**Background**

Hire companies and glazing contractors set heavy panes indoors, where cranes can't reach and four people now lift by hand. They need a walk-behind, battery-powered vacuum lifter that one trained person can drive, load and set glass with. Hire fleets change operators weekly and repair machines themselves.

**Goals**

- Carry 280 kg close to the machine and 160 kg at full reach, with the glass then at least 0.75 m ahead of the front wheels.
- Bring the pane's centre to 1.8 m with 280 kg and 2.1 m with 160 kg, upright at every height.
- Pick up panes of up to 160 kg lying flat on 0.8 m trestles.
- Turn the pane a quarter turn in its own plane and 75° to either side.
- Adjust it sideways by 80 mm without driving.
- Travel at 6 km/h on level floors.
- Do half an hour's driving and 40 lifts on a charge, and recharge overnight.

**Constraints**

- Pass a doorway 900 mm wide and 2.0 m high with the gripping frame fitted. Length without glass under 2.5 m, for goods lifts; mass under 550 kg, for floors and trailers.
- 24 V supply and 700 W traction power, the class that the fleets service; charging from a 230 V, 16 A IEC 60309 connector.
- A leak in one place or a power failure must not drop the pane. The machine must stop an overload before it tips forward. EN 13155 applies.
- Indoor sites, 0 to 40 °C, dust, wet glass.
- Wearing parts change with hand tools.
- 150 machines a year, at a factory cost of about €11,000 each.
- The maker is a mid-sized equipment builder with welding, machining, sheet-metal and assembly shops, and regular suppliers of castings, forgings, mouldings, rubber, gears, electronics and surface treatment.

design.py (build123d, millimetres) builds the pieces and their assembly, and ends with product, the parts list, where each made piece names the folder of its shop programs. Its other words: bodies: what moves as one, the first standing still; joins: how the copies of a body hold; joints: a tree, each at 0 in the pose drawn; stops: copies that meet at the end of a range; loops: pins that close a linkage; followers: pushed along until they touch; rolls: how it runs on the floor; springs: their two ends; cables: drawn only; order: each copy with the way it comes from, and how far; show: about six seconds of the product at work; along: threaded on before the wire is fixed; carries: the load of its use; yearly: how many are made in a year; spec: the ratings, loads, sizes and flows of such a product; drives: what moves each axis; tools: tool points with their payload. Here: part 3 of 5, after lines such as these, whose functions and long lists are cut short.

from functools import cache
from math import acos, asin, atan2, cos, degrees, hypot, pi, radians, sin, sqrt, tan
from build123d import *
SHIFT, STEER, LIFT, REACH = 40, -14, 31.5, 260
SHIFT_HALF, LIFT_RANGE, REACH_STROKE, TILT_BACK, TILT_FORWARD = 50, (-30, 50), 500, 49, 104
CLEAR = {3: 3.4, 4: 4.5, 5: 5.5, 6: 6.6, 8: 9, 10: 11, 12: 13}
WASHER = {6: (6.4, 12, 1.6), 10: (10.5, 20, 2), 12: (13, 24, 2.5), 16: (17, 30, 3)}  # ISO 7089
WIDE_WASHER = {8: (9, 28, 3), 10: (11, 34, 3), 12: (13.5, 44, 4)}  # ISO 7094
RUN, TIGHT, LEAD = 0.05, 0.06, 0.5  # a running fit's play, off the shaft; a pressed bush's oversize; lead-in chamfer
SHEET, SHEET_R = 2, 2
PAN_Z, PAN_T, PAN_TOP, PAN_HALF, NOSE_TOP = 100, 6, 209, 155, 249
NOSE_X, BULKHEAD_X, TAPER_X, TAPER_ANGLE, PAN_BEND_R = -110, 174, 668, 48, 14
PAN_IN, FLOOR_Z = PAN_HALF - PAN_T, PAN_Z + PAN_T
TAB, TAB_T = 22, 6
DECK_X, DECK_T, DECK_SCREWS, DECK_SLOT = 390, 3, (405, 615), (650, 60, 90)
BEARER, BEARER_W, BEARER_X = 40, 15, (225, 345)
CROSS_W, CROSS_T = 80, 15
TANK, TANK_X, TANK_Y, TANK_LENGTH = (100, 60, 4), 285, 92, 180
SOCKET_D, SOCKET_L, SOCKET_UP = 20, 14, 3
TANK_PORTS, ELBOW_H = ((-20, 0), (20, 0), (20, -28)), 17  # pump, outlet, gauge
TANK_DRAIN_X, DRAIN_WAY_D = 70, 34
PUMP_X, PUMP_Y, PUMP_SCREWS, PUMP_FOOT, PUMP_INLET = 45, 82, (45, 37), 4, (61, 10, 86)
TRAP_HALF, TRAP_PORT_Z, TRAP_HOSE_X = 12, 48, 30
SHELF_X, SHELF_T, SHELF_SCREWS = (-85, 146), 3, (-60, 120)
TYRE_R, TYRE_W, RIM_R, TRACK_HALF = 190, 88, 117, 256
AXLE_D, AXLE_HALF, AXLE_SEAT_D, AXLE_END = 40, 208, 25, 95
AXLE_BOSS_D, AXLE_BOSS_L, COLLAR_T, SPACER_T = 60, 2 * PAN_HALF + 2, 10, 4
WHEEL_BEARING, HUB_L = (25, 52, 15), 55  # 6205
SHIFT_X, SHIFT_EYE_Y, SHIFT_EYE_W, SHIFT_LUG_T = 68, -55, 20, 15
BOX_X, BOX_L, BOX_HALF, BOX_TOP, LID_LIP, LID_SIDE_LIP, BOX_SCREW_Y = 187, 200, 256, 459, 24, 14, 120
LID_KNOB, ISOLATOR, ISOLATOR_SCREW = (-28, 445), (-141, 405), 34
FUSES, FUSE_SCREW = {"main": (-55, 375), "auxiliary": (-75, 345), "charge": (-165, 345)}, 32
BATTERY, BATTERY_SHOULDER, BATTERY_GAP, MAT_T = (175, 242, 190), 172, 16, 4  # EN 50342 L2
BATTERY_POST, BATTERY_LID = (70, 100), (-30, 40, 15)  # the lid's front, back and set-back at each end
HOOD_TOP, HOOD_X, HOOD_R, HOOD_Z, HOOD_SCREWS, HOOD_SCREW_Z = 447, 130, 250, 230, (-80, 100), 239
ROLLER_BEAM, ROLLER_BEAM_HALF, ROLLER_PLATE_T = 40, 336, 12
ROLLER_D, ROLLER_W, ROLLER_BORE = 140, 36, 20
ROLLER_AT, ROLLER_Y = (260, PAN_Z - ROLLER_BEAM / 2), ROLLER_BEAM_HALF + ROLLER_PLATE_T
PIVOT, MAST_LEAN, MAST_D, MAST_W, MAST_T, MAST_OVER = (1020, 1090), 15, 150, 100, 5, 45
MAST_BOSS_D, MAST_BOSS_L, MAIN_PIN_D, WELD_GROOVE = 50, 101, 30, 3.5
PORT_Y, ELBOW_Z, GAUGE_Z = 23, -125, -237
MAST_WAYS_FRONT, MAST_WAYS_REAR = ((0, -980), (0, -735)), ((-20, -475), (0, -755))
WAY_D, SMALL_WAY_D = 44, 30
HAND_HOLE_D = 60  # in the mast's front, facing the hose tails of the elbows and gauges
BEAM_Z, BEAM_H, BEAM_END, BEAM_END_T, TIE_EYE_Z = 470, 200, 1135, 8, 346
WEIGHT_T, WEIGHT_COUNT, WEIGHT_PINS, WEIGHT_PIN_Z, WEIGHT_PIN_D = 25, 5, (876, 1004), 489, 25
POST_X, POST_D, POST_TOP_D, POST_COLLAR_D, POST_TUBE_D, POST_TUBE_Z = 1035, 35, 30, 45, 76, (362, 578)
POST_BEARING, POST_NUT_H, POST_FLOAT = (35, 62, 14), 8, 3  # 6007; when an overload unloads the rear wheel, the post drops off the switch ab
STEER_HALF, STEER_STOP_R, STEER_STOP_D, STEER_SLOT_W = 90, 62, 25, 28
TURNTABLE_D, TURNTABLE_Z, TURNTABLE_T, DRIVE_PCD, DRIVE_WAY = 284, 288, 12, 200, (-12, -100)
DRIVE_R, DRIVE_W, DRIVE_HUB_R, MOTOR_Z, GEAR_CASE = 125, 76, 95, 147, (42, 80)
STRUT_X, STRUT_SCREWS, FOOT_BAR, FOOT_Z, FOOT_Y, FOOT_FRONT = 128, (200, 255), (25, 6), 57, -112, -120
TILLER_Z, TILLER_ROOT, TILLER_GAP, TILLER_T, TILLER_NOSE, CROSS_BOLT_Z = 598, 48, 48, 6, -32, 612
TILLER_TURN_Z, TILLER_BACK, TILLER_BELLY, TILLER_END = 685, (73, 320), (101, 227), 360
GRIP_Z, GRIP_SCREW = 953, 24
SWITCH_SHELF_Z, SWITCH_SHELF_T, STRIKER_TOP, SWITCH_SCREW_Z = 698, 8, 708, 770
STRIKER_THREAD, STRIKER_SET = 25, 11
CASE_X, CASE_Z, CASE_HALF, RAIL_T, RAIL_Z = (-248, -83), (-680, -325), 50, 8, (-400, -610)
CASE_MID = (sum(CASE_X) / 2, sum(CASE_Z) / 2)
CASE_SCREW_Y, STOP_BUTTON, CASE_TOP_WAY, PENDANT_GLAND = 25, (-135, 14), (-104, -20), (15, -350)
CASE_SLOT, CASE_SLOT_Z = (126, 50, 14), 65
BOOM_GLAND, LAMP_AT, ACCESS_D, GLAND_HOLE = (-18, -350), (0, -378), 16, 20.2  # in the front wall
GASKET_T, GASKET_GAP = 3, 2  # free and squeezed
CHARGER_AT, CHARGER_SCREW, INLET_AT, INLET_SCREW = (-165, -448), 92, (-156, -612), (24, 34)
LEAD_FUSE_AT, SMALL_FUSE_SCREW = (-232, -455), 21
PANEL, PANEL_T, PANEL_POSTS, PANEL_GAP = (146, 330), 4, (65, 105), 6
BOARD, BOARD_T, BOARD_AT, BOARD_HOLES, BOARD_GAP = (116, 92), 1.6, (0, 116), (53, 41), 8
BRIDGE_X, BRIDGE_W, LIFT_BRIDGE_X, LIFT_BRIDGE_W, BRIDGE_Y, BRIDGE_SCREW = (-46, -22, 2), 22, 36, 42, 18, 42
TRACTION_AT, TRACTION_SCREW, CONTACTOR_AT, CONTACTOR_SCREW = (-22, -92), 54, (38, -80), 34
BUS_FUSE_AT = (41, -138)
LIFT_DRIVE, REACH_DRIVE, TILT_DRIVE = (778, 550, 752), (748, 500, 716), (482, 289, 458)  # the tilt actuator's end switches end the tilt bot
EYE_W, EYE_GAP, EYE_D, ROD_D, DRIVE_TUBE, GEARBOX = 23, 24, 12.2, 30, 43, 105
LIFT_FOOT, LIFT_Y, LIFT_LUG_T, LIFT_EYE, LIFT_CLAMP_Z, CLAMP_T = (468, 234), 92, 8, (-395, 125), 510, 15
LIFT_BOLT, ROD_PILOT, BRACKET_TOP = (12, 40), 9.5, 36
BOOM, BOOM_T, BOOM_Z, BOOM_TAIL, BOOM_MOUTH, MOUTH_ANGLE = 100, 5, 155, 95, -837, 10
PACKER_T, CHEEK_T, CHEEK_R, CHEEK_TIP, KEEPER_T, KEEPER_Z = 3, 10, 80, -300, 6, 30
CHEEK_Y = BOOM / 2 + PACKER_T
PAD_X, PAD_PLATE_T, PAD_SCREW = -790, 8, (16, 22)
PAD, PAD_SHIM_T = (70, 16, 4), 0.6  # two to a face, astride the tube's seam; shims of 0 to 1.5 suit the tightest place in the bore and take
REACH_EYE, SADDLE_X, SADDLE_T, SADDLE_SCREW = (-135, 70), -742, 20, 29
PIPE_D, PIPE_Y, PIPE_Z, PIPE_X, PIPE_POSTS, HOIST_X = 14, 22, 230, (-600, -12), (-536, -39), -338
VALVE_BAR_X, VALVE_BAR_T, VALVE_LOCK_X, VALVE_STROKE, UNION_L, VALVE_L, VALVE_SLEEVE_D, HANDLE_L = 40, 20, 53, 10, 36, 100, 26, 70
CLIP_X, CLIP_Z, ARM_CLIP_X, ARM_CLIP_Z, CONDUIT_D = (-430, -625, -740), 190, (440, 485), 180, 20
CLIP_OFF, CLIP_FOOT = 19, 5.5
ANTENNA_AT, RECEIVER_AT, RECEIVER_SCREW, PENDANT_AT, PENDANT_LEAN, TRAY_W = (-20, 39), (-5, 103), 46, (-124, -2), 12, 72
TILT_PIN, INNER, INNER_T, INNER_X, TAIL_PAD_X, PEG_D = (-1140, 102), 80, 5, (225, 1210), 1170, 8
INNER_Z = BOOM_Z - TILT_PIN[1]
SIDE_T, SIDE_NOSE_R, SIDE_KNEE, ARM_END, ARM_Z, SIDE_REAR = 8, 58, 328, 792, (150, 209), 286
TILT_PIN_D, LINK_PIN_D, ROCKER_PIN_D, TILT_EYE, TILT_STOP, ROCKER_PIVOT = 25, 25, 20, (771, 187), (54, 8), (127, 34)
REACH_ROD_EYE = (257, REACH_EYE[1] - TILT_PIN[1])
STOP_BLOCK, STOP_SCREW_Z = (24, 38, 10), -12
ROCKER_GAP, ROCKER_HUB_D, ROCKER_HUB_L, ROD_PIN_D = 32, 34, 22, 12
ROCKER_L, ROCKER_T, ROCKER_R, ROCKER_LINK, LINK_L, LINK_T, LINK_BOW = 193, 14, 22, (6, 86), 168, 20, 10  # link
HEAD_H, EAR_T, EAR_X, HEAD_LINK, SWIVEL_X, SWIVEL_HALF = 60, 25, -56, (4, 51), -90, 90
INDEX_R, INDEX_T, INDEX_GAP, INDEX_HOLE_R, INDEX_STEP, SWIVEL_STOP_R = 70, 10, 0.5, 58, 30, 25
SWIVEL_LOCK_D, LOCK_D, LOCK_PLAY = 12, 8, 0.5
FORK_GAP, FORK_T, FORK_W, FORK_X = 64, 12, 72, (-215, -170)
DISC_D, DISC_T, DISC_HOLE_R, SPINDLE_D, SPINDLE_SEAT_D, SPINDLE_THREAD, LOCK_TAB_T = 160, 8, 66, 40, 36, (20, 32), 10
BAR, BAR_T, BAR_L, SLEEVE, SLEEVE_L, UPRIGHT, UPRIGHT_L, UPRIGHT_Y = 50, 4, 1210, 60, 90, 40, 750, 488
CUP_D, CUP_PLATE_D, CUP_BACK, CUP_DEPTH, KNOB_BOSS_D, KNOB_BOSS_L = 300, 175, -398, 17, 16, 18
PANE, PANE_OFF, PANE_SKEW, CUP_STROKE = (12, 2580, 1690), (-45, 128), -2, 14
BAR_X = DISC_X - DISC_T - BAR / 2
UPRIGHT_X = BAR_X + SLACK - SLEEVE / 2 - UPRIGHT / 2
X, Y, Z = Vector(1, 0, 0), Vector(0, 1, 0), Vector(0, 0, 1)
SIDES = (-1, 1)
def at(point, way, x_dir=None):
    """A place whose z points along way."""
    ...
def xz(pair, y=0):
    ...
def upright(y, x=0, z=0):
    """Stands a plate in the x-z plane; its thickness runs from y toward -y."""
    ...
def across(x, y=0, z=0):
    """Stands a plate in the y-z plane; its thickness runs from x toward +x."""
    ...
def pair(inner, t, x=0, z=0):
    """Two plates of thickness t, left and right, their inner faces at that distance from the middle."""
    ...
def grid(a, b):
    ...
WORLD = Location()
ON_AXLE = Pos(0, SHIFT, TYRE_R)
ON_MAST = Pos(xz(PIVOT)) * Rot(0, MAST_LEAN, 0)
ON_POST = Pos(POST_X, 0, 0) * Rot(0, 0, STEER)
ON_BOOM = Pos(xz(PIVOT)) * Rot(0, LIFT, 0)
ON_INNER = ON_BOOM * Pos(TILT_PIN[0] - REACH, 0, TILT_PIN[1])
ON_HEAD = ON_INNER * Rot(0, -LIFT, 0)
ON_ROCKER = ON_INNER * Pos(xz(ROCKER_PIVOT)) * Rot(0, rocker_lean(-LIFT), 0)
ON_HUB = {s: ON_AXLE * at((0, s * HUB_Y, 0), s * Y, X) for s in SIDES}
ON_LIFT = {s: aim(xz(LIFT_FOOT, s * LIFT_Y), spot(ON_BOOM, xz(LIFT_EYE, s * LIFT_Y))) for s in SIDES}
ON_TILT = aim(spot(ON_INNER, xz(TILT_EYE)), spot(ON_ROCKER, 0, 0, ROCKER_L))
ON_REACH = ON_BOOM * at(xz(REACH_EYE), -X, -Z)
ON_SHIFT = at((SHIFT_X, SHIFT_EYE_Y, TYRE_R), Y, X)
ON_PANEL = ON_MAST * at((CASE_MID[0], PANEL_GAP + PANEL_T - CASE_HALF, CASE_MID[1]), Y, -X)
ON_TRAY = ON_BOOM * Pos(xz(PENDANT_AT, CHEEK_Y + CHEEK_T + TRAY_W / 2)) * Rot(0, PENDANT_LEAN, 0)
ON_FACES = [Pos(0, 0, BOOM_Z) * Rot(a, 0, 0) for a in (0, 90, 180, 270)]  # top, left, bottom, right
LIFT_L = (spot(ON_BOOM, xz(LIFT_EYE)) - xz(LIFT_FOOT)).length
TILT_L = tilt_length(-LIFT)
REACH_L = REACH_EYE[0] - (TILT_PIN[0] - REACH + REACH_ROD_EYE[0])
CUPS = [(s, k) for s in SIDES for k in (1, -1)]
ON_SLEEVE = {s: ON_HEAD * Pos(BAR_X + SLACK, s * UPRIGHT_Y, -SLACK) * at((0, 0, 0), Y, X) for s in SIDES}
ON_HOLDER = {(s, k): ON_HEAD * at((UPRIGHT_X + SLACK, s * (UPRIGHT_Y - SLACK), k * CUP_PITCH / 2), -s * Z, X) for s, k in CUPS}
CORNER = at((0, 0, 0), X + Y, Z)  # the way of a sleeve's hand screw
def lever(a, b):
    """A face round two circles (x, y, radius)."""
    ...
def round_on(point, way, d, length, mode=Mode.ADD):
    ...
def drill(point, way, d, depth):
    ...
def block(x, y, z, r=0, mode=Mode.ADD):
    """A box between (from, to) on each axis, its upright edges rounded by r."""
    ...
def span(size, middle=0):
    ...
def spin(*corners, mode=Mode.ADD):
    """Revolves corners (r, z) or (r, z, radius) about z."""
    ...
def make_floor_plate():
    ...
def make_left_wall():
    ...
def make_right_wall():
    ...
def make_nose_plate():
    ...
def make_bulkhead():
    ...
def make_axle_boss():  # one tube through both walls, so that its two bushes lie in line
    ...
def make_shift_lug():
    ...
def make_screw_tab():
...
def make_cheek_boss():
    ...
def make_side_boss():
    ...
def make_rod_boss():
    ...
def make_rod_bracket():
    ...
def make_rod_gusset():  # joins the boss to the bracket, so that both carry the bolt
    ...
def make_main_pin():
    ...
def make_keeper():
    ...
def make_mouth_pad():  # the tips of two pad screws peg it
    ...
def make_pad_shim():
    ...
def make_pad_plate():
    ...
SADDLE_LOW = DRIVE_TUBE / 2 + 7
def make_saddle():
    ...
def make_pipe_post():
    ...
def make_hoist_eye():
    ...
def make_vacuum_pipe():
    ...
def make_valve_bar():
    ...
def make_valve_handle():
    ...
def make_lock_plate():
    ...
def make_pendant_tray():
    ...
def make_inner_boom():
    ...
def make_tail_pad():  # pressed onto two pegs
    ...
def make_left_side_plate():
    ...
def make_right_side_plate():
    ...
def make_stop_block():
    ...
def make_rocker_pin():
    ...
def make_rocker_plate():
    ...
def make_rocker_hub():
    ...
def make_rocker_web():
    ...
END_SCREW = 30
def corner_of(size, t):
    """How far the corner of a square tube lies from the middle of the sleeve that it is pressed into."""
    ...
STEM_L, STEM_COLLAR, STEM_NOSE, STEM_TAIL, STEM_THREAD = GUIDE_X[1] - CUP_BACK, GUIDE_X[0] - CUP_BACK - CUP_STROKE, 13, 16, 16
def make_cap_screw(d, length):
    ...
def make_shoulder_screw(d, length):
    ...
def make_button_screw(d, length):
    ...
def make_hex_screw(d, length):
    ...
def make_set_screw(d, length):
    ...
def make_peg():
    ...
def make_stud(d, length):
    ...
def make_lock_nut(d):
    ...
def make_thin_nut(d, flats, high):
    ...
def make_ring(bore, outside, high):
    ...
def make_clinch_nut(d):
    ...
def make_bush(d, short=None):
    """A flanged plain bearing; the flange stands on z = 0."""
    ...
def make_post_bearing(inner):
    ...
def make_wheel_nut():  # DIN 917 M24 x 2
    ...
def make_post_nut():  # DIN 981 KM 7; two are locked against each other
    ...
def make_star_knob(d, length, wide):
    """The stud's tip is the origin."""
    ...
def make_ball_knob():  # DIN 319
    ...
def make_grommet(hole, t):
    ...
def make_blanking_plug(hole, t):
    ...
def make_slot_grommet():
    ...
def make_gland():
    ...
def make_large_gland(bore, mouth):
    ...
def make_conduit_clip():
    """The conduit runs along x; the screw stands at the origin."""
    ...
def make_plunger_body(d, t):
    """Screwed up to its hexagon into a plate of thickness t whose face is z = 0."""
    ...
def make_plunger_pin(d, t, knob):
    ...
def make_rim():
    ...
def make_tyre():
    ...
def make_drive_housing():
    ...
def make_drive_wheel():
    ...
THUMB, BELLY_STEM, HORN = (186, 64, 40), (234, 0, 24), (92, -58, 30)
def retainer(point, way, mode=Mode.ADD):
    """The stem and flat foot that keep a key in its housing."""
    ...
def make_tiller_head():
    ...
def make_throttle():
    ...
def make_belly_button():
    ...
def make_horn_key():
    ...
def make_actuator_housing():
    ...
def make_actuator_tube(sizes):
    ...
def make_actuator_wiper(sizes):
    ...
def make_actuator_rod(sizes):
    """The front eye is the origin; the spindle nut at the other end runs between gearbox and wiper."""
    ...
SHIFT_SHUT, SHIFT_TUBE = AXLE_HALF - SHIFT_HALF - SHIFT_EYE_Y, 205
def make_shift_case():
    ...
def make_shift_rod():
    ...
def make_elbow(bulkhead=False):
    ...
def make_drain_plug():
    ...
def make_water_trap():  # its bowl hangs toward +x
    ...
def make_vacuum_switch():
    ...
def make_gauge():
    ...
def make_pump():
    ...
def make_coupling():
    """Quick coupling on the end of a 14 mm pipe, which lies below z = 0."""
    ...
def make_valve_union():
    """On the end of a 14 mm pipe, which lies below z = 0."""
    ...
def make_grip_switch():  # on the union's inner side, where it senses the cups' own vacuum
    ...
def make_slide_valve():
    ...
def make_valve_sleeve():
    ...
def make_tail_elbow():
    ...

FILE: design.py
def make_cup_plate():
    with BuildPart() as part:
        r, bore = CUP_PLATE_D / 2, STEM_THREAD / 2
        spin((bore, -14), (r - 20, -14), (r - 20, -7), (r, -7), (r, 0, 3), (bore + 0.5, 0), (bore + 0.5, -3), (bore, -3))
        with PolarLocations(r - 14, 4, 45):
            Cylinder(4, 4, mode=Mode.SUBTRACT)
    return part.part


def make_cup_rubber():
    with BuildPart() as part:
        r, lip = CUP_PLATE_D / 2, CUP_D / 2
        spin((r - 20, -7), (r - 20, -14), (5, -14), (5, -CUP_DEPTH), (lip, -CUP_DEPTH), (lip, 2 - CUP_DEPTH), (lip - 18, -8, 20), (r + 24, -7), (r + 22, -4, 2), (r + 16, -4, 2), (r + 14, -7))
    return part.part


def make_pane():
    with BuildPart() as part:
        Box(*PANE, align=(Align.MAX, Align.CENTER, Align.CENTER))
    return part.part


# Electrical units
def make_battery():
    deep, long, high = BATTERY
    with BuildPart() as part:
        block(span(deep), span(long), (0, BATTERY_SHOULDER), 6)
        block(BATTERY_LID[:2], span(long - 2 * BATTERY_LID[2]), (BATTERY_SHOULDER, high), 8)
        for s in SIDES:
            round_on((BATTERY_POST[0], s * BATTERY_POST[1], BATTERY_SHOULDER), Z, 18, high - BATTERY_SHOULDER)
    return part.part


def make_isolator():
    with BuildPart() as part:
        extrude(lever((-ISOLATOR_SCREW, 0, 8), (ISOLATOR_SCREW, 0, 8.1)), 4)
        spin((0, -6), (15.5, -6), (15.5, 0), (17, 0), (15, 4), (13, 30), (28, 30), (28, 44, 4), (11, 44), (10, 72), (0, 72))
        for s in SIDES:
            round_on((s * 9, 0, -6), -Z, 8, 12)
            drill((s * ISOLATOR_SCREW, 0, 0), Z, CLEAR[5], 4)
        retainer((0, 0, 72), -Z, Mode.SUBTRACT)
    return part.part


def make_isolator_key():
    with BuildPart() as part:
        round_on((0, 0, 72), Z, 11, 16)
        block(span(40), span(8), (86, 104), 3)
        retainer((0, 0, 72), -Z)
    return part.part


def flanged_unit(size, screw, hole, r=3, foot=3):
    """A housing (x, y, z) with a foot at each end of y."""
    block(span(size[0]), span(size[1]), (0, size[2]), r)
    block(span(min(size[0] - 2 * r, 24)), span(2 * screw + 12), (0, foot), 2)
    for s in SIDES:
        drill((0, s * screw, 0), Z, CLEAR[hole], foot)


def make_fuse_holder():
    with BuildPart() as part:
        flanged_unit((22, 50, 15), FUSE_SCREW, 4)
    return part.part


def make_lead_fuse():
    with BuildPart() as part:
        flanged_unit((18, 30, 20), SMALL_FUSE_SCREW, 4)
    return part.part


def make_bus_fuse():
    with BuildPart() as part:
        flanged_unit((24, 30, 20), SMALL_FUSE_SCREW, 4)
    return part.part


def make_bridge(width):
    with BuildPart() as part:
        flanged_unit((width, 72, 36), BRIDGE_SCREW, 4)
        for s in SIDES:  # plugs for supply and motor
            block(span(width - 4), span(10, s * 28), (36, 46))
    return part.part


def make_traction_controller():
    with BuildPart() as part:
        flanged_unit((68, 96, 34), TRACTION_SCREW, 4, 6)
        for x in (-24, -8, 8, 24):
            round_on((x, -36, 34), Z, 9, 10)
        block(span(44), span(12, 34), (34, 44))
    return part.part


def make_contactor():
    with BuildPart() as part:
        flanged_unit((36, 56, 36), CONTACTOR_SCREW, 4)
        for s in SIDES:
            round_on((0, s * 16, 36), Z, 8, 12)
    return part.part


def make_charger():
    with BuildPart() as part:
        flanged_unit((92, 172, 48), CHARGER_SCREW, 4, 10)
        with Locations((0, 0, 50)):
            with GridLocations(1, 9, 1, 18):
                Box(84, 4.5, 4)
    return part.part


def make_inlet():  # IEC 60309, 16 A
    with BuildPart() as part:
        block(span(62), span(82), (0, 4), 5)
        block(span(56), span(56), (4, 56), 10)
        round_on((0, -4, 56), Z, 54, 8)
        round_on((0, -28, 33), -Y, 54, 72)
        block(span(20), (-80, -30), (56, 64), 3)
        round_on((0, -100, 33), -Y, 46, 78)
        round_on((0, -178, 33), -Y, 38, 22)
        for x, y in grid(*INLET_SCREW):
            drill((x, y, 0), Z, CLEAR[4], 4)
            drill((x, y, 4), Z, 10, 60)
    return part.part


def make_mains_plug():  # CEE 7/7
    with BuildPart() as part:
        spin((0, 0), (5, 0), (7, -28), (18, -36), (18, -56), (0, -56))
        for s in SIDES:
            round_on((s * 9.5, 0, -56), -Z, 4.8, 19)
    return part.part


def make_stop_switch():
    with BuildPart() as part:
        spin((0, -40), (11, -40), (11, 0), (21, 0), (21, 2), (13, 2), (13, 8), (0, 8))
        for s in SIDES:
            round_on((s * 6, 0, -40), -Z, 5, 4)
        retainer((0, 0, 8), -Z, Mode.SUBTRACT)
    return part.part


def make_stop_button():
    with BuildPart() as part:
        spin((0, 8), (9, 8), (9, 13), (15, 13), (15, 32, 4), (0, 32))
        retainer((0, 0, 8), -Z)
    return part.part


def make_signal_lamp():
    with BuildPart() as part:
        spin((0, -24), (11, -24), (11, 0), (15, 0), (15, 3), (14, 3), (14, 12, 6), (0, 12))
    return part.part


def make_limit_switch():  # EN 50047
    with BuildPart() as part:
        block(span(30), span(30), (-40, 22), 3)
        block(span(22), span(22), (-52, -40), 3)
        drill((0, 0, -52), Z, 9.1, 14)
        for s in SIDES:
            drill((s * 10, -15, 0), Y, CLEAR[4], 30)
    return part.part


def make_switch_plunger():
    with BuildPart() as part:
        spin((0, 0), (4.5, 0, 2), (4.5, 20), (0, 20))
    return part.part


def make_receiver():
    with BuildPart() as part:
        flanged_unit((80, 78, 22), RECEIVER_SCREW, 5, 6)
        block(span(66), span(64), (20, 22), 3, Mode.SUBTRACT)
    return part.part


def make_antenna():
    with BuildPart() as part:
        spin((0, -5), (2.5, -5), (2.5, 0), (5, 0), (5, 16), (1.5, 30), (1.5, 234), (3, 235), (3, 240, 2), (0, 240))
    return part.part


def make_pendant():
    with BuildPart() as part:
        block(span(190), span(TRAY_W - 10), (0, 36), 12)
        fillet(part.edges().group_by(Axis.Z)[-1], 6)
        with Locations((10, 0, 37)):
            with GridLocations(28, 26, 5, 2):
                Cylinder(8, 4)
        round_on((-95, 0, 20), -X, 16, 22)
    return part.part


def both_ends(frame, x, z, half):
    """Places on the left and right of a pin, facing outward."""
    return [frame * at((x, s * half, z), s * Y, X) for s in SIDES]


def copies(shape, places):
    return [place * shape for place in places]


ON_TANK = {s: Pos(TANK_X, s * TANK_Y, FLOOR_Z + TANK[1] / 2) for s in SIDES}
ON_PORT = {s: [ON_TANK[s] * Pos(x, y, TANK[1] / 2 + SOCKET_UP) for x, y in TANK_PORTS] for s in SIDES}
ON_DRAIN = {s: ON_TANK[s] * at((TANK_DRAIN_X, 0, TANK[2] - TANK[1] / 2 - SOCKET_L), -Z) for s in SIDES}
ON_PUMP = {s: Pos(PUMP_X, s * PUMP_Y, NOSE_TOP + SHELF_T + PUMP_FOOT) for s in SIDES}
ON_TRAP = {s: ON_PUMP[s] * at(PUMP_INLET, X, -Z) for s in SIDES}
ON_PUMP_SWITCH = {s: ON_TRAP[s] * at((-TRAP_HALF, 0, TRAP_PORT_Z), -X) for s in SIDES}
ON_BATTERY = {s: Pos(BATTERY_X, s * (BATTERY[1] + BATTERY_GAP) / 2, BATTERY_Z) for s in SIDES}
ON_ISOLATOR = across(BOX_X + BOX_L, *ISOLATOR)
ON_FUSE = {name: at((BOX_X + BOX_L - SHEET, *place), -X, Z) for name, place in FUSES.items()}
ON_CHARGER = ON_MAST * upright(-CASE_HALF, *CHARGER_AT)
ON_LEAD_FUSE = ON_MAST * upright(-CASE_HALF, *LEAD_FUSE_AT)
ON_INLET = ON_MAST * upright(-CASE_HALF, *INLET_AT)
ON_STOP = ON_MAST * Pos(*STOP_BUTTON, CASE_Z[1] + SHEET)
ON_GLAND, ON_BOOM_GLAND, ON_LAMP = (ON_MAST * at((CASE_X[0], *place), -X, Y) for place in (PENDANT_GLAND, BOOM_GLAND, LAMP_AT))
ON_CONDUIT = ON_MAST * Pos(*CASE_TOP_WAY, CASE_Z[1] + SHEET)
ON_BOARD = ON_PANEL * Pos(*BOARD_AT, BOARD_GAP - PANEL_T)
ON_GRIP = ON_POST * Pos(TILLER_END, 0, GRIP_Z)
ON_RECEIVER = ON_BOOM * at(xz(RECEIVER_AT, CHEEK_Y + CHEEK_T), Y, Z)
ON_VALVE = {s: ON_BOOM * at((PIPE_X[1], s * PIPE_Y, PIPE_Z), X, -Z) for s in SIDES}
ON_UNION = {s: ON_VALVE[s] * Rot(0, 0, 90 - 90 * s) for s in SIDES}
ON_MAST_ELBOW = {s: ON_MAST * at((MAST_D / 2, s * PORT_Y, ELBOW_Z), X, Z) for s in SIDES}
ON_CLAMP = ON_LIFT[-1] * Pos(0, LIFT_Y, LIFT_CLAMP_Z)
ON_SWIVEL = ON_HEAD * Pos(SWIVEL_X, 0, 0)
ON_SWIVEL_LOCK = ON_SWIVEL * Pos(-INDEX_HOLE_R, 0, FORK_GAP / 2 + FORK_T)
ON_TURN_LOCK = ON_HEAD * across(FORK_X[0] + LOCK_TAB_T, 0, -DISC_HOLE_R)
ON_VALVE_LOCK = ON_BOOM * upright(-BOOM / 2 - LOCK_TAB_T, VALVE_LOCK_X, PIPE_Z)
ON_CLIPS = [*(ON_BOOM * upright(-BOOM / 2, x, CLIP_Z - CLIP_OFF) for x in CLIP_X), *(ON_INNER * upright(-INNER / 2 - SIDE_T, x, ARM_CLIP_Z - CLIP_OFF) for x in ARM_CLIP_X)]
ON_BRANCH = {-1: ON_HEAD * Pos(-15, -90, -370), 1: ON_HEAD * Pos(55, 90, -370) * Rot(-75, 0, 0)}
ON_PLUG = Pos(522, -150, 605) * Rot(0, -15, 0)
ON_MOUTH_PAD = [ON_BOOM * p * at((PAD_X, s * PAD_SCREW[1], BOOM / 2 - BOOM_T), -Z, X) for p in ON_FACES for s in SIDES]
ON_TAIL_PAD = [ON_INNER * Pos(0, 0, -TILT_PIN[1]) * p * Pos(TAIL_PAD_X, s * PAD_SCREW[1], INNER / 2) for p in ON_FACES for s in SIDES]
ON_STOP_BLOCK = [ON_INNER * upright(s * (INNER / 2 + SIDE_T + STOP_BLOCK[2] / 2), *TILT_STOP) for s in SIDES]
KNOB_TIPS = [*(ON_SLEEVE[s] * CORNER * Pos(0, 0, corner_of(BAR, BAR_T)) for s in SIDES), *(ON_HOLDER[c] * CORNER * Pos(0, 0, corner_of(UPRIGHT, 3)) for c in CUPS)]
END_SEATS = [*(ON_HEAD * across(BAR_X + BAR / 2, s * (BAR_L / 2 - END_SCREW)) for s in SIDES),
             *(ON_HEAD * across(UPRIGHT_X + UPRIGHT / 2, s * UPRIGHT_Y, k * (UPRIGHT_L / 2 - END_SCREW / 1.5)) for s, k in CUPS)]
CASE_SEATS = [ON_MAST * at((CASE_X[1] - SHEET, s * CASE_SCREW_Y, z), -X) for z in RAIL_Z for s in SIDES]
TAB_Y = PAN_IN - TAB / 2
SIDE_OUT, CHEEK_OUT, FORK_OUT = INNER / 2 + SIDE_T, CHEEK_Y + CHEEK_T, FORK_GAP / 2 + FORK_T
ROCKER_OUT, LUG_OUT = ROCKER_GAP / 2 + ROCKER_T, EYE_GAP / 2 + LIFT_LUG_T

if __name__ == "__main__":
    assembly = Compound(children=[
        Pos(0, 0, PAN_Z) * make_floor_plate(),  # Floor plate-1
        WORLD * make_left_wall(),  # Left wall-1
        WORLD * make_right_wall(),  # Right wall-1
        across(NOSE_X, 0, FLOOR_Z) * make_nose_plate(),  # Nose plate-1
        across(BULKHEAD_X, 0, FLOOR_Z) * make_bulkhead(),  # Bulkhead-1
        at((0, -AXLE_BOSS_L / 2, TYRE_R), Y) * make_axle_boss(),  # Axle boss-1
        Pos(SHIFT_X, SHIFT_EYE_Y, TYRE_R - SHIFT_EYE_W / 2 - SHIFT_LUG_T) * make_shift_lug(),  # Shift lug-1
        *copies(make_screw_tab(), [Pos(x, s * TAB_Y, z - TAB_T) for xs, z in ((DECK_SCREWS, PAN_TOP), (SHELF_SCREWS, NOSE_TOP)) for x in xs for s in SIDES] + [ON_CASE * Pos(x, y, CASE_DEPTH - TAB_T) for x, y in CASE_TABS]),  # Screw tab
        *copies(make_bearer(), [Pos(x, 0, PAN_TOP + BEARER / 2) for x in BEARER_X]),  # Bearer
        Pos(LIFT_FOOT[0], 0, PAN_TOP - CROSS_T) * make_cross_plate(),  # Cross plate-1
        *copies(make_lift_lug(), [Pos(xz(LIFT_FOOT, s * LIFT_Y)) * p for s in SIDES for p in pair(EYE_GAP / 2, LIFT_LUG_T)]),  # Lift lug
        *copies(make_tank_tube(), ON_TANK.values()),  # Tank tube
        *copies(make_tank_end(), [ON_TANK[s] * across(x) for s in SIDES for x in (-TANK_LENGTH / 2 - TANK[2], TANK_LENGTH / 2)]),  # Tank end
        *copies(make_tank_socket(), [p for s in SIDES for p in (*ON_PORT[s], ON_DRAIN[s])]),  # Tank socket
        ON_MAST * make_mast(),  # Mast-1
        ON_MAST * Pos(0, 0, MAST_OVER) * make_mast_cap(),  # Mast cap-1
        ON_MAST * upright(0) * make_mast_boss(),  # Mast boss-1
        Pos(POST_X, 0, BEAM_Z) * make_rear_beam(),  # Rear beam-1
        across(BEAM_END, 0, TIE_EYE_Z) * make_beam_end(),  # Beam end-1
        Pos(POST_X, 0, POST_TUBE_Z[0]) * make_post_tube(),  # Post tube-1
        Pos(POST_X - STEER_STOP_R, 0, TURNTABLE_Z + 3) * make_steering_stop(),  # Steering stop-1
        *copies(make_weight_pin(), [p for x in WEIGHT_PINS for p in both_ends(WORLD, x, WEIGHT_PIN_Z, WEIGHT_PIN_IN)]),  # Weight pin
        Pos(POST_X, 0, SWITCH_SHELF_Z) * make_switch_shelf(),  # Switch shelf-1
        upright(20, POST_X, SWITCH_SCREW_Z) * make_switch_plate(),  # Switch plate-1
        *copies(make_case_rail(), [ON_MAST * across(CASE_X[1], 0, z) for z in RAIL_Z]),  # Case rail
        Pos(xz(ROLLER_AT)) * make_roller_beam(),  # Roller beam-1
        *copies(make_roller_plate(), both_ends(WORLD, *ROLLER_AT, ROLLER_BEAM_HALF)),  # Roller plate
        *copies(make_bush(AXLE_D), both_ends(WORLD, 0, TYRE_R, AXLE_BOSS_L / 2)),  # Axle bush
        *copies(make_bush(MAIN_PIN_D), both_ends(ON_MAST, 0, 0, MAST_BOSS_L / 2)),  # Main bush
        *copies(make_weight_spacer(), [p for x in WEIGHT_PINS for p in both_ends(WORLD, x, WEIGHT_PIN_Z, MAST_W / 2)]),  # Weight spacer
        *copies(make_counterweight(), [pair(WEIGHT_IN + k * WEIGHT_T, WEIGHT_T, WEIGHT_PINS[0], WEIGHT_PIN_Z)[side] for side in (0, 1) for k in range(WEIGHT_COUNT)]),  # Counterweight
        *copies(make_ring(*WIDE_WASHER[12]), [p for x in WEIGHT_PINS for p in both_ends(WORLD, x, WEIGHT_PIN_Z, WEIGHT_OUT)]),  # Weight washer
        *copies(make_hex_screw(12, 30), [p for x in WEIGHT_PINS for p in both_ends(WORLD, x, WEIGHT_PIN_Z, WEIGHT_OUT + 4)]),  # Weight screw
        Pos(0, 0, PAN_TOP) * make_deck(),  # Deck-1
        *copies(make_button_screw(6, 10), [Pos(x, s * TAB_Y, z) for xs, z in ((DECK_SCREWS, PAN_TOP + DECK_T), (SHELF_SCREWS, NOSE_TOP + SHELF_T)) for x in xs for s in SIDES]),  # Deck screw
        Pos(0, 0, NOSE_TOP) * make_pump_shelf(),  # Pump shelf-1
        *copies(make_clinch_nut(5), [p * at((x, y, -PUMP_FOOT - SHELF_T), -Z) for p in ON_PUMP.values() for x, y in grid(*PUMP_SCREWS)]),  # Pump nut
        *copies(make_pump(), ON_PUMP.values()),  # Vacuum pump
        *copies(make_button_screw(5, 12), [p * Pos(x, y, 3) for p in ON_PUMP.values() for x, y in grid(*PUMP_SCREWS)]),  # Pump screw
        *copies(make_water_trap(), ON_TRAP.values()),  # Water trap
        *copies(make_drain_plug(), ON_DRAIN.values()),  # Drain plug
        *copies(make_elbow(), [ON_PORT[s][k] * Rot(0, 0, 0 if k else 180) for k in range(len(TANK_PORTS)) for s in SIDES]),  # Elbow
        *copies(make_elbow(True), ON_MAST_ELBOW.values()),  # Mast elbow
        *copies(make_vacuum_switch(), ON_PUMP_SWITCH.values()),  # Vacuum switch
        *copies(make_gauge(), [ON_MAST * at((MAST_D / 2, s * PORT_Y, GAUGE_Z), X, Z) for s in SIDES]),  # Gauge
        *copies(make_grommet(WAY_D, MAST_T), [ON_MAST * at((-MAST_D / 2, y, z), -X) for y, z in MAST_WAYS_FRONT]),  # Large grommet
        *copies(make_grommet(SMALL_WAY_D, MAST_T), [ON_MAST * at((MAST_D / 2, y, z), X) for y, z in MAST_WAYS_REAR]),  # Small grommet
        *copies(make_blanking_plug(HAND_HOLE_D, MAST_T), [ON_MAST * at((-MAST_D / 2, 0, z), -X) for z in (ELBOW_Z, GAUGE_Z)]),  # Mast plug
        Pos(POST_X, 0, SWITCH_SCREW_Z) * make_limit_switch(),  # Overload switch-1
        Pos(POST_X, 0, STRIKER_TOP) * make_switch_plunger(),  # Switch plunger-1
        *copies(make_cap_screw(4, 35), [upright(-15, POST_X + s * 10, SWITCH_SCREW_Z) for s in SIDES]),  # Switch screw

        ON_AXLE * upright(0) * make_axle(),  # Axle-1

        ON_AXLE * upright(-AXLE_HALF) * make_axle_collar(),  # Axle collar-1
        ON_AXLE * upright(AXLE_HALF + COLLAR_T) * make_shift_arm(),  # Shift arm-1
        ON_SHIFT * make_shift_case(),  # Shift actuator case-1
        ON_SHIFT * Pos(0, 0, SHIFT_SHUT + SHIFT_HALF + SHIFT) * make_shift_rod(),  # Shift actuator rod-1
        Pos(SHIFT_X, SHIFT_EYE_Y, TYRE_R + SHIFT_EYE_W / 2) * make_cap_screw(12, 35),  # Shift eye screw-1
        ON_AXLE * at((SHIFT_X, AXLE_HALF + COLLAR_T, 0), Y) * make_hex_screw(10, 25),  # Shift rod screw-1
        *copies(make_wheel_spacer(), [ON_HUB[s] * Pos(0, 0, z) for s in SIDES for z in (-SPACER_T, HUB_L)]),  # Wheel spacer
        *copies(make_bearing_spacer(), [p * Pos(0, 0, WHEEL_BEARING[2]) for p in ON_HUB.values()]),  # Bearing spacer
        *copies(make_ring(WHEEL_BEARING[0], 33.6, WHEEL_BEARING[2]), [ON_HUB[s] * Pos(0, 0, z) for s in SIDES for z in (0, HUB_L - WHEEL_BEARING[2])]),  # Wheel bearing inner
        *copies(make_ring(34.2, *WHEEL_BEARING[1:]), [ON_HUB[s] * Pos(0, 0, z) for s in SIDES for z in (0, HUB_L - WHEEL_BEARING[2])]),  # Wheel bearing outer
        *copies(make_rim(), ON_HUB.values()),  # Rim
        *copies(make_tyre(), ON_HUB.values()),  # Tyre
        *copies(make_wheel_nut(), [p * Pos(0, 0, HUB_L + SPACER_T) for p in ON_HUB.values()]),  # Wheel nut

        Pos(BOX_MID, 0, NOSE_TOP) * make_battery_tray(),  # Battery tray-1
        across(BOX_X, 0, NOSE_TOP) * make_box_front(),  # Box front-1
        across(BOX_X + BOX_L - SHEET, 0, NOSE_TOP) * make_box_rear(),  # Box rear-1
        at((BOX_X + BOX_L - SHEET, *LID_KNOB), -X) * make_clinch_nut(6),  # Lid nut-1
        *copies(make_clinch_nut(5), [ON_ISOLATOR * at((s * ISOLATOR_SCREW, 0, -SHEET), -Z) for s in SIDES]),  # Isolator nut
        *copies(make_button_screw(6, 10), [Pos(BOX_MID + x, y, NOSE_TOP + SHEET) for x, y in BOX_SCREWS]),  # Tray screw
        Pos(BOX_MID, 0, NOSE_TOP + SHEET) * make_battery_mat(),  # Battery mat-1
        *copies(make_battery(), ON_BATTERY.values()),  # Battery
        Pos(BEARER_X[0], 0, NOSE_TOP + 195) * make_set_screw(6, 205),  # Tie rod-1
        Pos(BATTERY_X, 0, BATTERY_Z + BATTERY_SHOULDER) * make_battery_clamp(),  # Battery clamp-1
        Pos(BEARER_X[0], 0, BATTERY_Z + BATTERY_SHOULDER + 5) * make_lock_nut(6),  # Tie rod nut-1
        ON_ISOLATOR * make_isolator(),  # Isolator-1
        ON_ISOLATOR * make_isolator_key(),  # Isolator key-1
        *copies(make_button_screw(5, 10), [ON_ISOLATOR * Pos(s * ISOLATOR_SCREW, 0, 4) for s in SIDES]),  # Isolator screw
        ON_FUSE["main"] * make_fuse_holder(),  # Main fuse-1
        *copies(make_fuse_holder(), [ON_FUSE["auxiliary"], ON_FUSE["charge"]]),  # Branch fuse
        *copies(make_stud(4, 10), [p * Pos(0, s * FUSE_SCREW, -SHEET) for p in ON_FUSE.values() for s in SIDES]),  # Fuse stud
        *copies(make_lock_nut(4), [p * Pos(0, s * FUSE_SCREW, 3) for p in ON_FUSE.values() for s in SIDES]),  # Fuse nut
        Pos(BOX_MID, 0, BOX_TOP) * make_box_lid(),  # Box lid-1
        across(BOX_X + BOX_L + SHEET - 10, *LID_KNOB) * make_star_knob(6, 10, 28),  # Lid knob-1
        WORLD * make_hood(),  # Hood-1
        *copies(make_hood_side(), pair(PAN_HALF, SHEET)),  # Hood side
        Pos(0, 0, TYRE_R) * make_left_mudguard(),  # Left mudguard-1
        Pos(0, 0, TYRE_R) * make_right_mudguard(),  # Right mudguard-1
        *copies(make_hex_screw(6, 10), [p for x in HOOD_SCREWS for p in both_ends(WORLD, x, HOOD_SCREW_Z, PAN_HALF + SHEET)]),  # Hood screw

        *copies(make_roller(), both_ends(WORLD, *ROLLER_AT, ROLLER_Y + 0.5)),  # Roller
        *copies(make_roller_sleeve(), both_ends(WORLD, *ROLLER_AT, ROLLER_Y)),  # Roller sleeve
        *copies(make_cap_screw(12, 55), both_ends(WORLD, *ROLLER_AT, ROLLER_Y + ROLLER_W + 4)),  # Roller screw

        ON_POST * make_steering_post(),  # Steering post-1
        ON_POST * Pos(0, 0, TURNTABLE_Z) * make_turntable(),  # Turntable-1
        ON_POST * Pos(0, 0, COLLAR_Z[0]) * make_post_spring(),  # Post spring-1
        ON_POST * Pos(0, 0, COLLAR_Z[1]) * make_spring_seat(),  # Spring seat-1
        *copies(make_post_bearing(True), [ON_POST * Pos(0, 0, z) for z in (POST_TUBE_Z[0], POST_TUBE_Z[1] - POST_BEARING[2])]),  # Post bearing inner
        *copies(make_post_bearing(False), [ON_POST * Pos(0, 0, z) for z in (POST_TUBE_Z[0], POST_TUBE_Z[1] - POST_BEARING[2])]),  # Post bearing outer
        *copies(make_post_nut(), [ON_POST * Pos(0, 0, POST_TUBE_Z[1] + POST_FLOAT + k * POST_NUT_H) for k in range(2)]),  # Post nut
        ON_POST * Pos(0, 0, POST_TOP + STRIKER_SET) * make_striker(),  # Striker-1
        ON_POST * Pos(0, 0, POST_TOP) * make_thin_nut(10, 16, 5),  # Striker nut-1
        ON_POST * make_drive_housing(),  # Drive housing-1
        ON_POST * upright(0, 0, DRIVE_R) * make_drive_wheel(),  # Drive wheel-1
        *copies(make_hex_screw(10, 30), [ON_POST * Pos(x, y, TURNTABLE_Z + TURNTABLE_T) for x, y in DRIVE_BOLTS]),  # Drive screw
        ON_POST * across(STRUT_X, sum(GEAR_CASE) / 2) * make_guard_strut(),  # Guard strut-1
        ON_POST * Pos(0, 0, FOOT_Z) * make_foot_guard(),  # Foot guard-1
        *copies(make_button_screw(8, 20), [ON_POST * across(STRUT_X + FOOT_BAR[1], sum(GEAR_CASE) / 2, z) for z in STRUT_SCREWS]),  # Strut screw
        ON_POST * Pos(0, 0, TILLER_Z) * make_tiller_block(),  # Tiller block-1
        *copies(make_tiller_cheek(), [ON_POST * p for p in pair(TILLER_GAP / 2, TILLER_T, 0, TILLER_Z)]),  # Tiller cheek
        ON_GRIP * across(-10) * make_tiller_end(),  # Tiller end-1
        ON_POST * upright(-TILLER_GAP / 2 - TILLER_T, 0, CROSS_BOLT_Z) * make_cap_screw(8, 70),  # Tiller bolt-1
        ON_POST * at((0, TILLER_GAP / 2 + TILLER_T, CROSS_BOLT_Z), Y) * make_lock_nut(8),  # Tiller nut-1
        ON_GRIP * make_tiller_head(),  # Tiller head-1
        *copies(make_throttle(), [ON_GRIP * upright(s * (THUMB[1] + 10), THUMB[0], THUMB[2]) for s in SIDES]),  # Throttle
        ON_GRIP * make_belly_button(),  # Belly button-1
        ON_GRIP * make_horn_key(),  # Horn key-1
        *copies(make_cap_screw(8, 25), [ON_GRIP * at((-10, 0, s * GRIP_SCREW), -X) for s in SIDES]),  # Tiller head screw

        ON_CASE * make_control_box(),  # Control box-1
        ON_MAST * Pos(CASE_MID[0], 0, CASE_Z[1]) * make_canopy(),  # Canopy-1
        ON_CASE * Pos(0, 0, CASE_DEPTH + GASKET_GAP) * make_case_lid(),  # Case lid-1
        ON_CASE * Pos(0, 0, CASE_DEPTH + GASKET_GAP - GASKET_T) * make_lid_gasket(),  # Lid gasket-1
        *copies(make_button_screw(6, 10), [ON_CASE * Pos(x, y, CASE_DEPTH + GASKET_GAP + SHEET) for x, y in CASE_TABS]),  # Lid screw
        *copies(make_ring(*WASHER[6]), CASE_SEATS),  # Case washer
        *copies(make_hex_screw(6, 10), [p * Pos(0, 0, WASHER[6][2]) for p in CASE_SEATS]),  # Case screw
        *copies(make_blanking_plug(ACCESS_D, SHEET), [ON_MAST * at((CASE_X[0], s * CASE_SCREW_Y, z), -X) for z in RAIL_Z for s in SIDES]),  # Access plug
        *copies(make_ring(4, 7.1, PANEL_GAP), [ON_CASE * Pos(x, y, 0) for x, y in grid(*PANEL_POSTS)]),  # Panel standoff
        ON_PANEL * make_panel(),  # Panel-1
        *copies(make_button_screw(4, 8), [ON_PANEL * Pos(x, y, 0) for x, y in grid(*PANEL_POSTS)]),  # Panel screw
        *copies(make_ring(3, 4.2, BOARD_GAP), [ON_PANEL * Pos(x, y, -PANEL_T) for x, y in BOARD_POSTS]),  # Board standoff
        ON_BOARD * make_relay_board(),  # Relay board-1
        *copies(make_cap_screw(3, 6), [ON_BOARD * Pos(x, y, BOARD_T) for x, y in grid(*BOARD_HOLES)]),  # Board screw
        *copies(make_bridge(BRIDGE_W), [ON_PANEL * Pos(x, BRIDGE_Y, 0) for x in BRIDGE_X]),  # Actuator controller
        ON_PANEL * Pos(LIFT_BRIDGE_X, BRIDGE_Y, 0) * make_bridge(LIFT_BRIDGE_W),  # Lift controller-1
        ON_PANEL * Pos(*TRACTION_AT, 0) * make_traction_controller(),  # Traction controller-1
        ON_PANEL * Pos(*BUS_FUSE_AT, 0) * Rot(0, 0, 90) * make_bus_fuse(),  # Actuator fuse-1
        ON_PANEL * Pos(*CONTACTOR_AT, 0) * make_contactor(),  # Contactor-1
        *copies(make_button_screw(4, 8), [ON_PANEL * Pos(x, y, 3) for x, y in PANEL_SCREWS]),  # Unit screw
        ON_STOP * make_stop_switch(),  # Stop switch-1
        ON_STOP * make_stop_button(),  # Stop button-1
        ON_STOP * Pos(0, 0, -2 * SHEET - 6) * make_ring(22, 28, 6),  # Stop switch nut-1
        ON_LAMP * make_signal_lamp(),  # Signal lamp-1
        ON_LAMP * Pos(0, 0, -SHEET - 6) * make_ring(22, 28, 6),  # Lamp nut-1
        ON_GLAND * make_gland(),  # Gland-1
        ON_GLAND * at((0, 0, -SHEET), -Z) * make_thin_nut(16, 22, 5),  # Gland nut-1
        ON_CONDUIT * make_large_gland(15, CONDUIT_D + 0.2),  # Conduit gland-1
        ON_BOOM_GLAND * make_large_gland(13, 13),  # Boom gland-1
        *copies(make_thin_nut(20, 24, 5), [ON_CONDUIT * at((0, 0, -2 * SHEET), -Z, X), ON_BOOM_GLAND * at((0, 0, -SHEET), -Z, Y)]),  # Large gland nut
        ON_CASE * at((0, -CASE_L / 2, CASE_SLOT_Z), -Y, X) * make_slot_grommet(),  # Slot grommet-1
        *copies(make_clinch_nut(4), [ON_CASE * Pos(p + Z * SHEET) for p in CASE_NUTS]),  # Case nut
        ON_CHARGER * make_charger(),  # Charger-1
        ON_LEAD_FUSE * make_lead_fuse(),  # Charger fuse-1
        *copies(make_button_screw(4, 8), [p * Pos(0, s * screw, 3) for p, screw in ((ON_CHARGER, CHARGER_SCREW), (ON_LEAD_FUSE, SMALL_FUSE_SCREW)) for s in SIDES]),  # Charger screw
        ON_INLET * make_inlet(),  # Mains coupler-1
        *copies(make_button_screw(4, 8), [ON_INLET * Pos(x, y, 4) for x, y in grid(*INLET_SCREW)]),  # Coupler screw
        ON_PLUG * make_mains_plug(),  # Mains plug-1

        *copies(make_actuator_housing(), ON_LIFT.values()),  # Lift actuator housing
        *copies(make_actuator_tube(LIFT_DRIVE), ON_LIFT.values()),  # Lift actuator tube
        *copies(make_actuator_wiper(LIFT_DRIVE), ON_LIFT.values()),  # Lift actuator wiper
        *copies(make_actuator_rod(LIFT_DRIVE), [p * Pos(0, 0, LIFT_L) for p in ON_LIFT.values()]),  # Lift actuator rod
        *copies(make_shoulder_screw(*LIFT_BOLT), both_ends(WORLD, *LIFT_FOOT, LIFT_Y + LUG_OUT)),  # Lift foot bolt
        *copies(make_ring(*WASHER[10]), [at(xz(LIFT_FOOT, s * (LIFT_Y - LUG_OUT)), -s * Y, X) for s in SIDES]),  # Lift foot washer
        *copies(make_lock_nut(10), [at(xz(LIFT_FOOT, s * (LIFT_Y - LUG_OUT - WASHER[10][2])), -s * Y, X) for s in SIDES]),  # Lift foot nut
        *copies(make_shoulder_screw(*LIFT_BOLT), both_ends(ON_BOOM, *LIFT_EYE, LIFT_Y - EYE_GAP / 2 - ROD_PILOT + LIFT_BOLT[1])),  # Lift rod bolt
        ON_CLAMP * Rot(0, 0, 180) * make_front_clamp(),  # Front clamp-1
        ON_CLAMP * make_rear_clamp(),  # Rear clamp-1
        *copies(make_cap_screw(6, 35), [ON_CLAMP * at((-20, y, CLAMP_T / 2), -X) for y in CLAMP_SCREWS]),  # Clamp screw

        ON_BOOM * Pos(0, 0, BOOM_Z) * make_outer_boom(),  # Outer boom-1
        ON_BOOM * across(BOOM_TAIL, 0, BOOM_Z) * make_boom_cap(),  # Boom cap-1
        *copies(make_packer(), [ON_BOOM * p for p in pair(BOOM / 2, PACKER_T)]),  # Packer
        ON_BOOM * upright(-CHEEK_Y) * make_left_cheek(),  # Left cheek-1
        ON_BOOM * upright(CHEEK_OUT) * make_right_cheek(),  # Right cheek-1
        *copies(make_cheek_boss(), both_ends(ON_BOOM, *REACH_EYE, EYE_GAP / 2)),  # Cheek boss
        *copies(make_rod_boss(), both_ends(ON_BOOM, *LIFT_EYE, BOOM / 2)),  # Rod boss
        *copies(make_rod_bracket(), [ON_BOOM * Pos(xz(LIFT_EYE)) * Rot(0, 0, a) for a in (180, 0)]),  # Rod bracket
        *copies(make_rod_gusset(), [ON_BOOM * at(xz(LIFT_EYE), s * X, s * Y) for s in SIDES]),  # Rod gusset
        *copies(make_pipe_post(), [ON_BOOM * across(x - 4, 0, PIPE_Z) for x in PIPE_POSTS]),  # Pipe post
        ON_BOOM * across(HOIST_X - 6, 0, PIPE_Z) * make_hoist_eye(),  # Hoist eye-1
        *copies(make_vacuum_pipe(), [ON_BOOM * across(PIPE_X[0], s * PIPE_Y, PIPE_Z) for s in SIDES]),  # Vacuum pipe
        ON_VALVE_LOCK * Pos(0, 0, -LOCK_TAB_T) * make_lock_plate(),  # Lock plate-1
        ON_TRAY * make_pendant_tray(),  # Pendant tray-1
        ON_BOOM * upright(0) * make_main_pin(),  # Main pin-1
        *copies(make_keeper(), [ON_BOOM * p for p in pair(CHEEK_OUT, KEEPER_T)]),  # Keeper
        *copies(make_hex_screw(12, 25), both_ends(ON_BOOM, 0, 0, CHEEK_OUT + KEEPER_T)),  # Main pin screw
        *copies(make_hex_screw(8, 16), both_ends(ON_BOOM, 0, KEEPER_Z, CHEEK_OUT + KEEPER_T)),  # Keeper screw
        *copies(make_pad_shim(), ON_MOUTH_PAD + ON_TAIL_PAD),  # Pad shim
        *copies(make_mouth_pad(), [p * Pos(0, 0, PAD_SHIM_T) for p in ON_MOUTH_PAD]),  # Mouth pad
        *copies(make_pad_plate(), [ON_BOOM * p * Pos(PAD_X, 0, BOOM / 2) for p in ON_FACES]),  # Pad plate
        *copies(make_button_screw(8, 16), [ON_BOOM * p * Pos(PAD_X + x, y, BOOM / 2 + PAD_PLATE_T) for p in ON_FACES for x, y in grid(*PAD_SCREW)]),  # Pad screw
        ON_REACH * make_actuator_housing(),  # Telescope actuator housing-1
        ON_REACH * make_actuator_tube(REACH_DRIVE),  # Telescope actuator tube-1
        ON_REACH * make_actuator_wiper(REACH_DRIVE),  # Telescope actuator wiper-1
        ON_REACH * Pos(0, 0, REACH_L) * make_actuator_rod(REACH_DRIVE),  # Telescope actuator rod-1
        ON_BOOM * upright(-CHEEK_OUT, *REACH_EYE) * make_cap_screw(12, 140),  # Cheek bolt-1
        ON_BOOM * at(xz(REACH_EYE, CHEEK_OUT), Y) * make_lock_nut(12),  # Cheek nut-1
        ON_BOOM * across(SADDLE_X - SADDLE_T / 2, 0, REACH_EYE[1]) * make_saddle(),  # Saddle-1
        *copies(make_cap_screw(5, 70), [ON_BOOM * at((SADDLE_X, s * SADDLE_SCREW, REACH_EYE[1] - SADDLE_LOW), -Z) for s in SIDES]),  # Saddle screw
        *copies(make_coupling(), [ON_BOOM * at((PIPE_X[0], s * PIPE_Y, PIPE_Z), -X) for s in SIDES]),  # Hose coupling
        *copies(make_valve_union(), ON_UNION.values()),  # Valve union
        *copies(make_grip_switch(), ON_UNION.values()),  # Grip switch
        *copies(make_slide_valve(), ON_VALVE.values()),  # Slide valve
        *copies(make_valve_sleeve(), ON_VALVE.values()),  # Valve sleeve
        *copies(make_tail_elbow(), [p * Pos(0, 0, VALVE_L) for p in ON_VALVE.values()]),  # Tail elbow
        ON_BOOM * across(VALVE_BAR_X, 0, PIPE_Z) * make_valve_bar(),  # Valve bar-1
        *copies(make_set_screw(6, 8), [ON_BOOM * Pos(VALVE_BAR_X + VALVE_BAR_T / 2, s * PIPE_Y, PIPE_Z + (VALVE_SLEEVE_D - RUN) / 2 + 8) for s in SIDES]),  # Sleeve screw
        ON_BOOM * across(VALVE_BAR_X + VALVE_BAR_T, 0, PIPE_Z + 16) * make_valve_handle(),  # Valve handle-1
        ON_BOOM * across(VALVE_BAR_X + VALVE_BAR_T + HANDLE_L, 0, PIPE_Z + 16) * make_ball_knob(),  # Ball knob-1
        ON_VALVE_LOCK * make_plunger_body(LOCK_D, LOCK_TAB_T),  # Valve lock-1
        ON_VALVE_LOCK * make_plunger_pin(LOCK_D, LOCK_TAB_T, 32),  # Valve lock pin-1
        *copies(make_conduit_clip(), ON_CLIPS),  # Conduit clip
        *copies(make_button_screw(5, 10), [p * Pos(0, 0, CLIP_FOOT) for p in ON_CLIPS]),  # Clip screw
        ON_BOOM * Pos(*ANTENNA_AT, BOOM_Z + BOOM / 2) * make_antenna(),  # Antenna-1
        ON_RECEIVER * make_receiver(),  # Receiver-1
        *copies(make_button_screw(5, 10), [ON_RECEIVER * Pos(0, s * RECEIVER_SCREW, 3) for s in SIDES]),  # Receiver screw
        ON_TRAY * Pos(0, 0, SHEET) * make_pendant(),  # Pendant-1

        ON_INNER * Pos(0, 0, INNER_Z) * make_inner_boom(),  # Inner boom-1
        ON_INNER * upright(-INNER / 2) * make_left_side_plate(),  # Left side plate-1
        ON_INNER * upright(SIDE_OUT) * make_right_side_plate(),  # Right side plate-1
        *copies(make_side_boss(), [p for eye in (REACH_ROD_EYE, TILT_EYE) for p in both_ends(ON_INNER, *eye, EYE_GAP / 2)]),  # Side boss
        *copies(make_peg(), [p * Pos(s * PAD_SCREW[0], 0, -INNER_T) for p in ON_TAIL_PAD for s in SIDES]),  # Pad peg
        *copies(make_tail_pad(), [p * Pos(0, 0, PAD_SHIM_T) for p in ON_TAIL_PAD]),  # Tail pad
        *copies(make_cap_screw(12, 110), [ON_INNER * upright(-SIDE_OUT, *eye) for eye in (REACH_ROD_EYE, TILT_EYE)]),  # Eye bolt
        *copies(make_lock_nut(12), [ON_INNER * at(xz(eye, SIDE_OUT), Y) for eye in (REACH_ROD_EYE, TILT_EYE)]),  # Eye nut
        *copies(make_stop_block(), ON_STOP_BLOCK),  # Stop block
        *copies(make_cap_screw(5, 25), [p * at((STOP_BLOCK[0] / 2 + 10, STOP_SCREW_Z, 0), X) for p in ON_STOP_BLOCK]),  # Stop block screw
        *copies(make_thin_nut(5, 8, 4.7), [p * at((STOP_BLOCK[0] / 2, STOP_SCREW_Z, 0), X, Y) for p in ON_STOP_BLOCK]),  # Stop block nut
        *copies(make_hex_screw(8, 20), both_ends(ON_INNER, *TILT_STOP, SIDE_OUT + STOP_BLOCK[2])),  # Tilt stop screw
        ON_TILT * make_actuator_housing(),  # Tilt actuator housing-1
        ON_TILT * make_actuator_tube(TILT_DRIVE),  # Tilt actuator tube-1
        ON_TILT * make_actuator_wiper(TILT_DRIVE),  # Tilt actuator wiper-1
        ON_TILT * Pos(0, 0, TILT_L) * make_actuator_rod(TILT_DRIVE),  # Tilt actuator rod-1
        *copies(make_rocker_plate(), [ON_ROCKER * p for p in pair(ROCKER_GAP / 2, ROCKER_T)]),  # Rocker plate
        *copies(make_rocker_hub(), both_ends(ON_ROCKER, 0, 0, ROCKER_GAP / 2)),  # Rocker hub
        ON_ROCKER * across(ROCKER_R - 8, 0, 131) * make_rocker_web(),  # Rocker web-1
        *copies(make_bush(ROCKER_PIN_D), both_ends(ON_ROCKER, 0, 0, ROCKER_GAP / 2 + ROCKER_HUB_L)),  # Rocker bush
        ON_ROCKER * upright(0) * make_rocker_pin(),  # Rocker pin-1
        *copies(make_ring(*WIDE_WASHER[8]), both_ends(ON_INNER, *ROCKER_PIVOT, SIDE_OUT)),  # Small pin washer
        *copies(make_hex_screw(8, 20), both_ends(ON_INNER, *ROCKER_PIVOT, SIDE_OUT + 3)),  # Small pin screw
        *copies(make_ring(*WIDE_WASHER[10]), both_ends(ON_ROCKER, *ROCKER_LINK, ROCKER_OUT)),  # Link pin washer
        *copies(make_button_screw(10, 16), both_ends(ON_ROCKER, *ROCKER_LINK, ROCKER_OUT + 3)),  # Link pin screw
        *copies(make_ring(*WIDE_WASHER[12]), both_ends(ON_ROCKER, 0, ROCKER_L, ROCKER_GAP / 2 - 4)),  # Eye washer
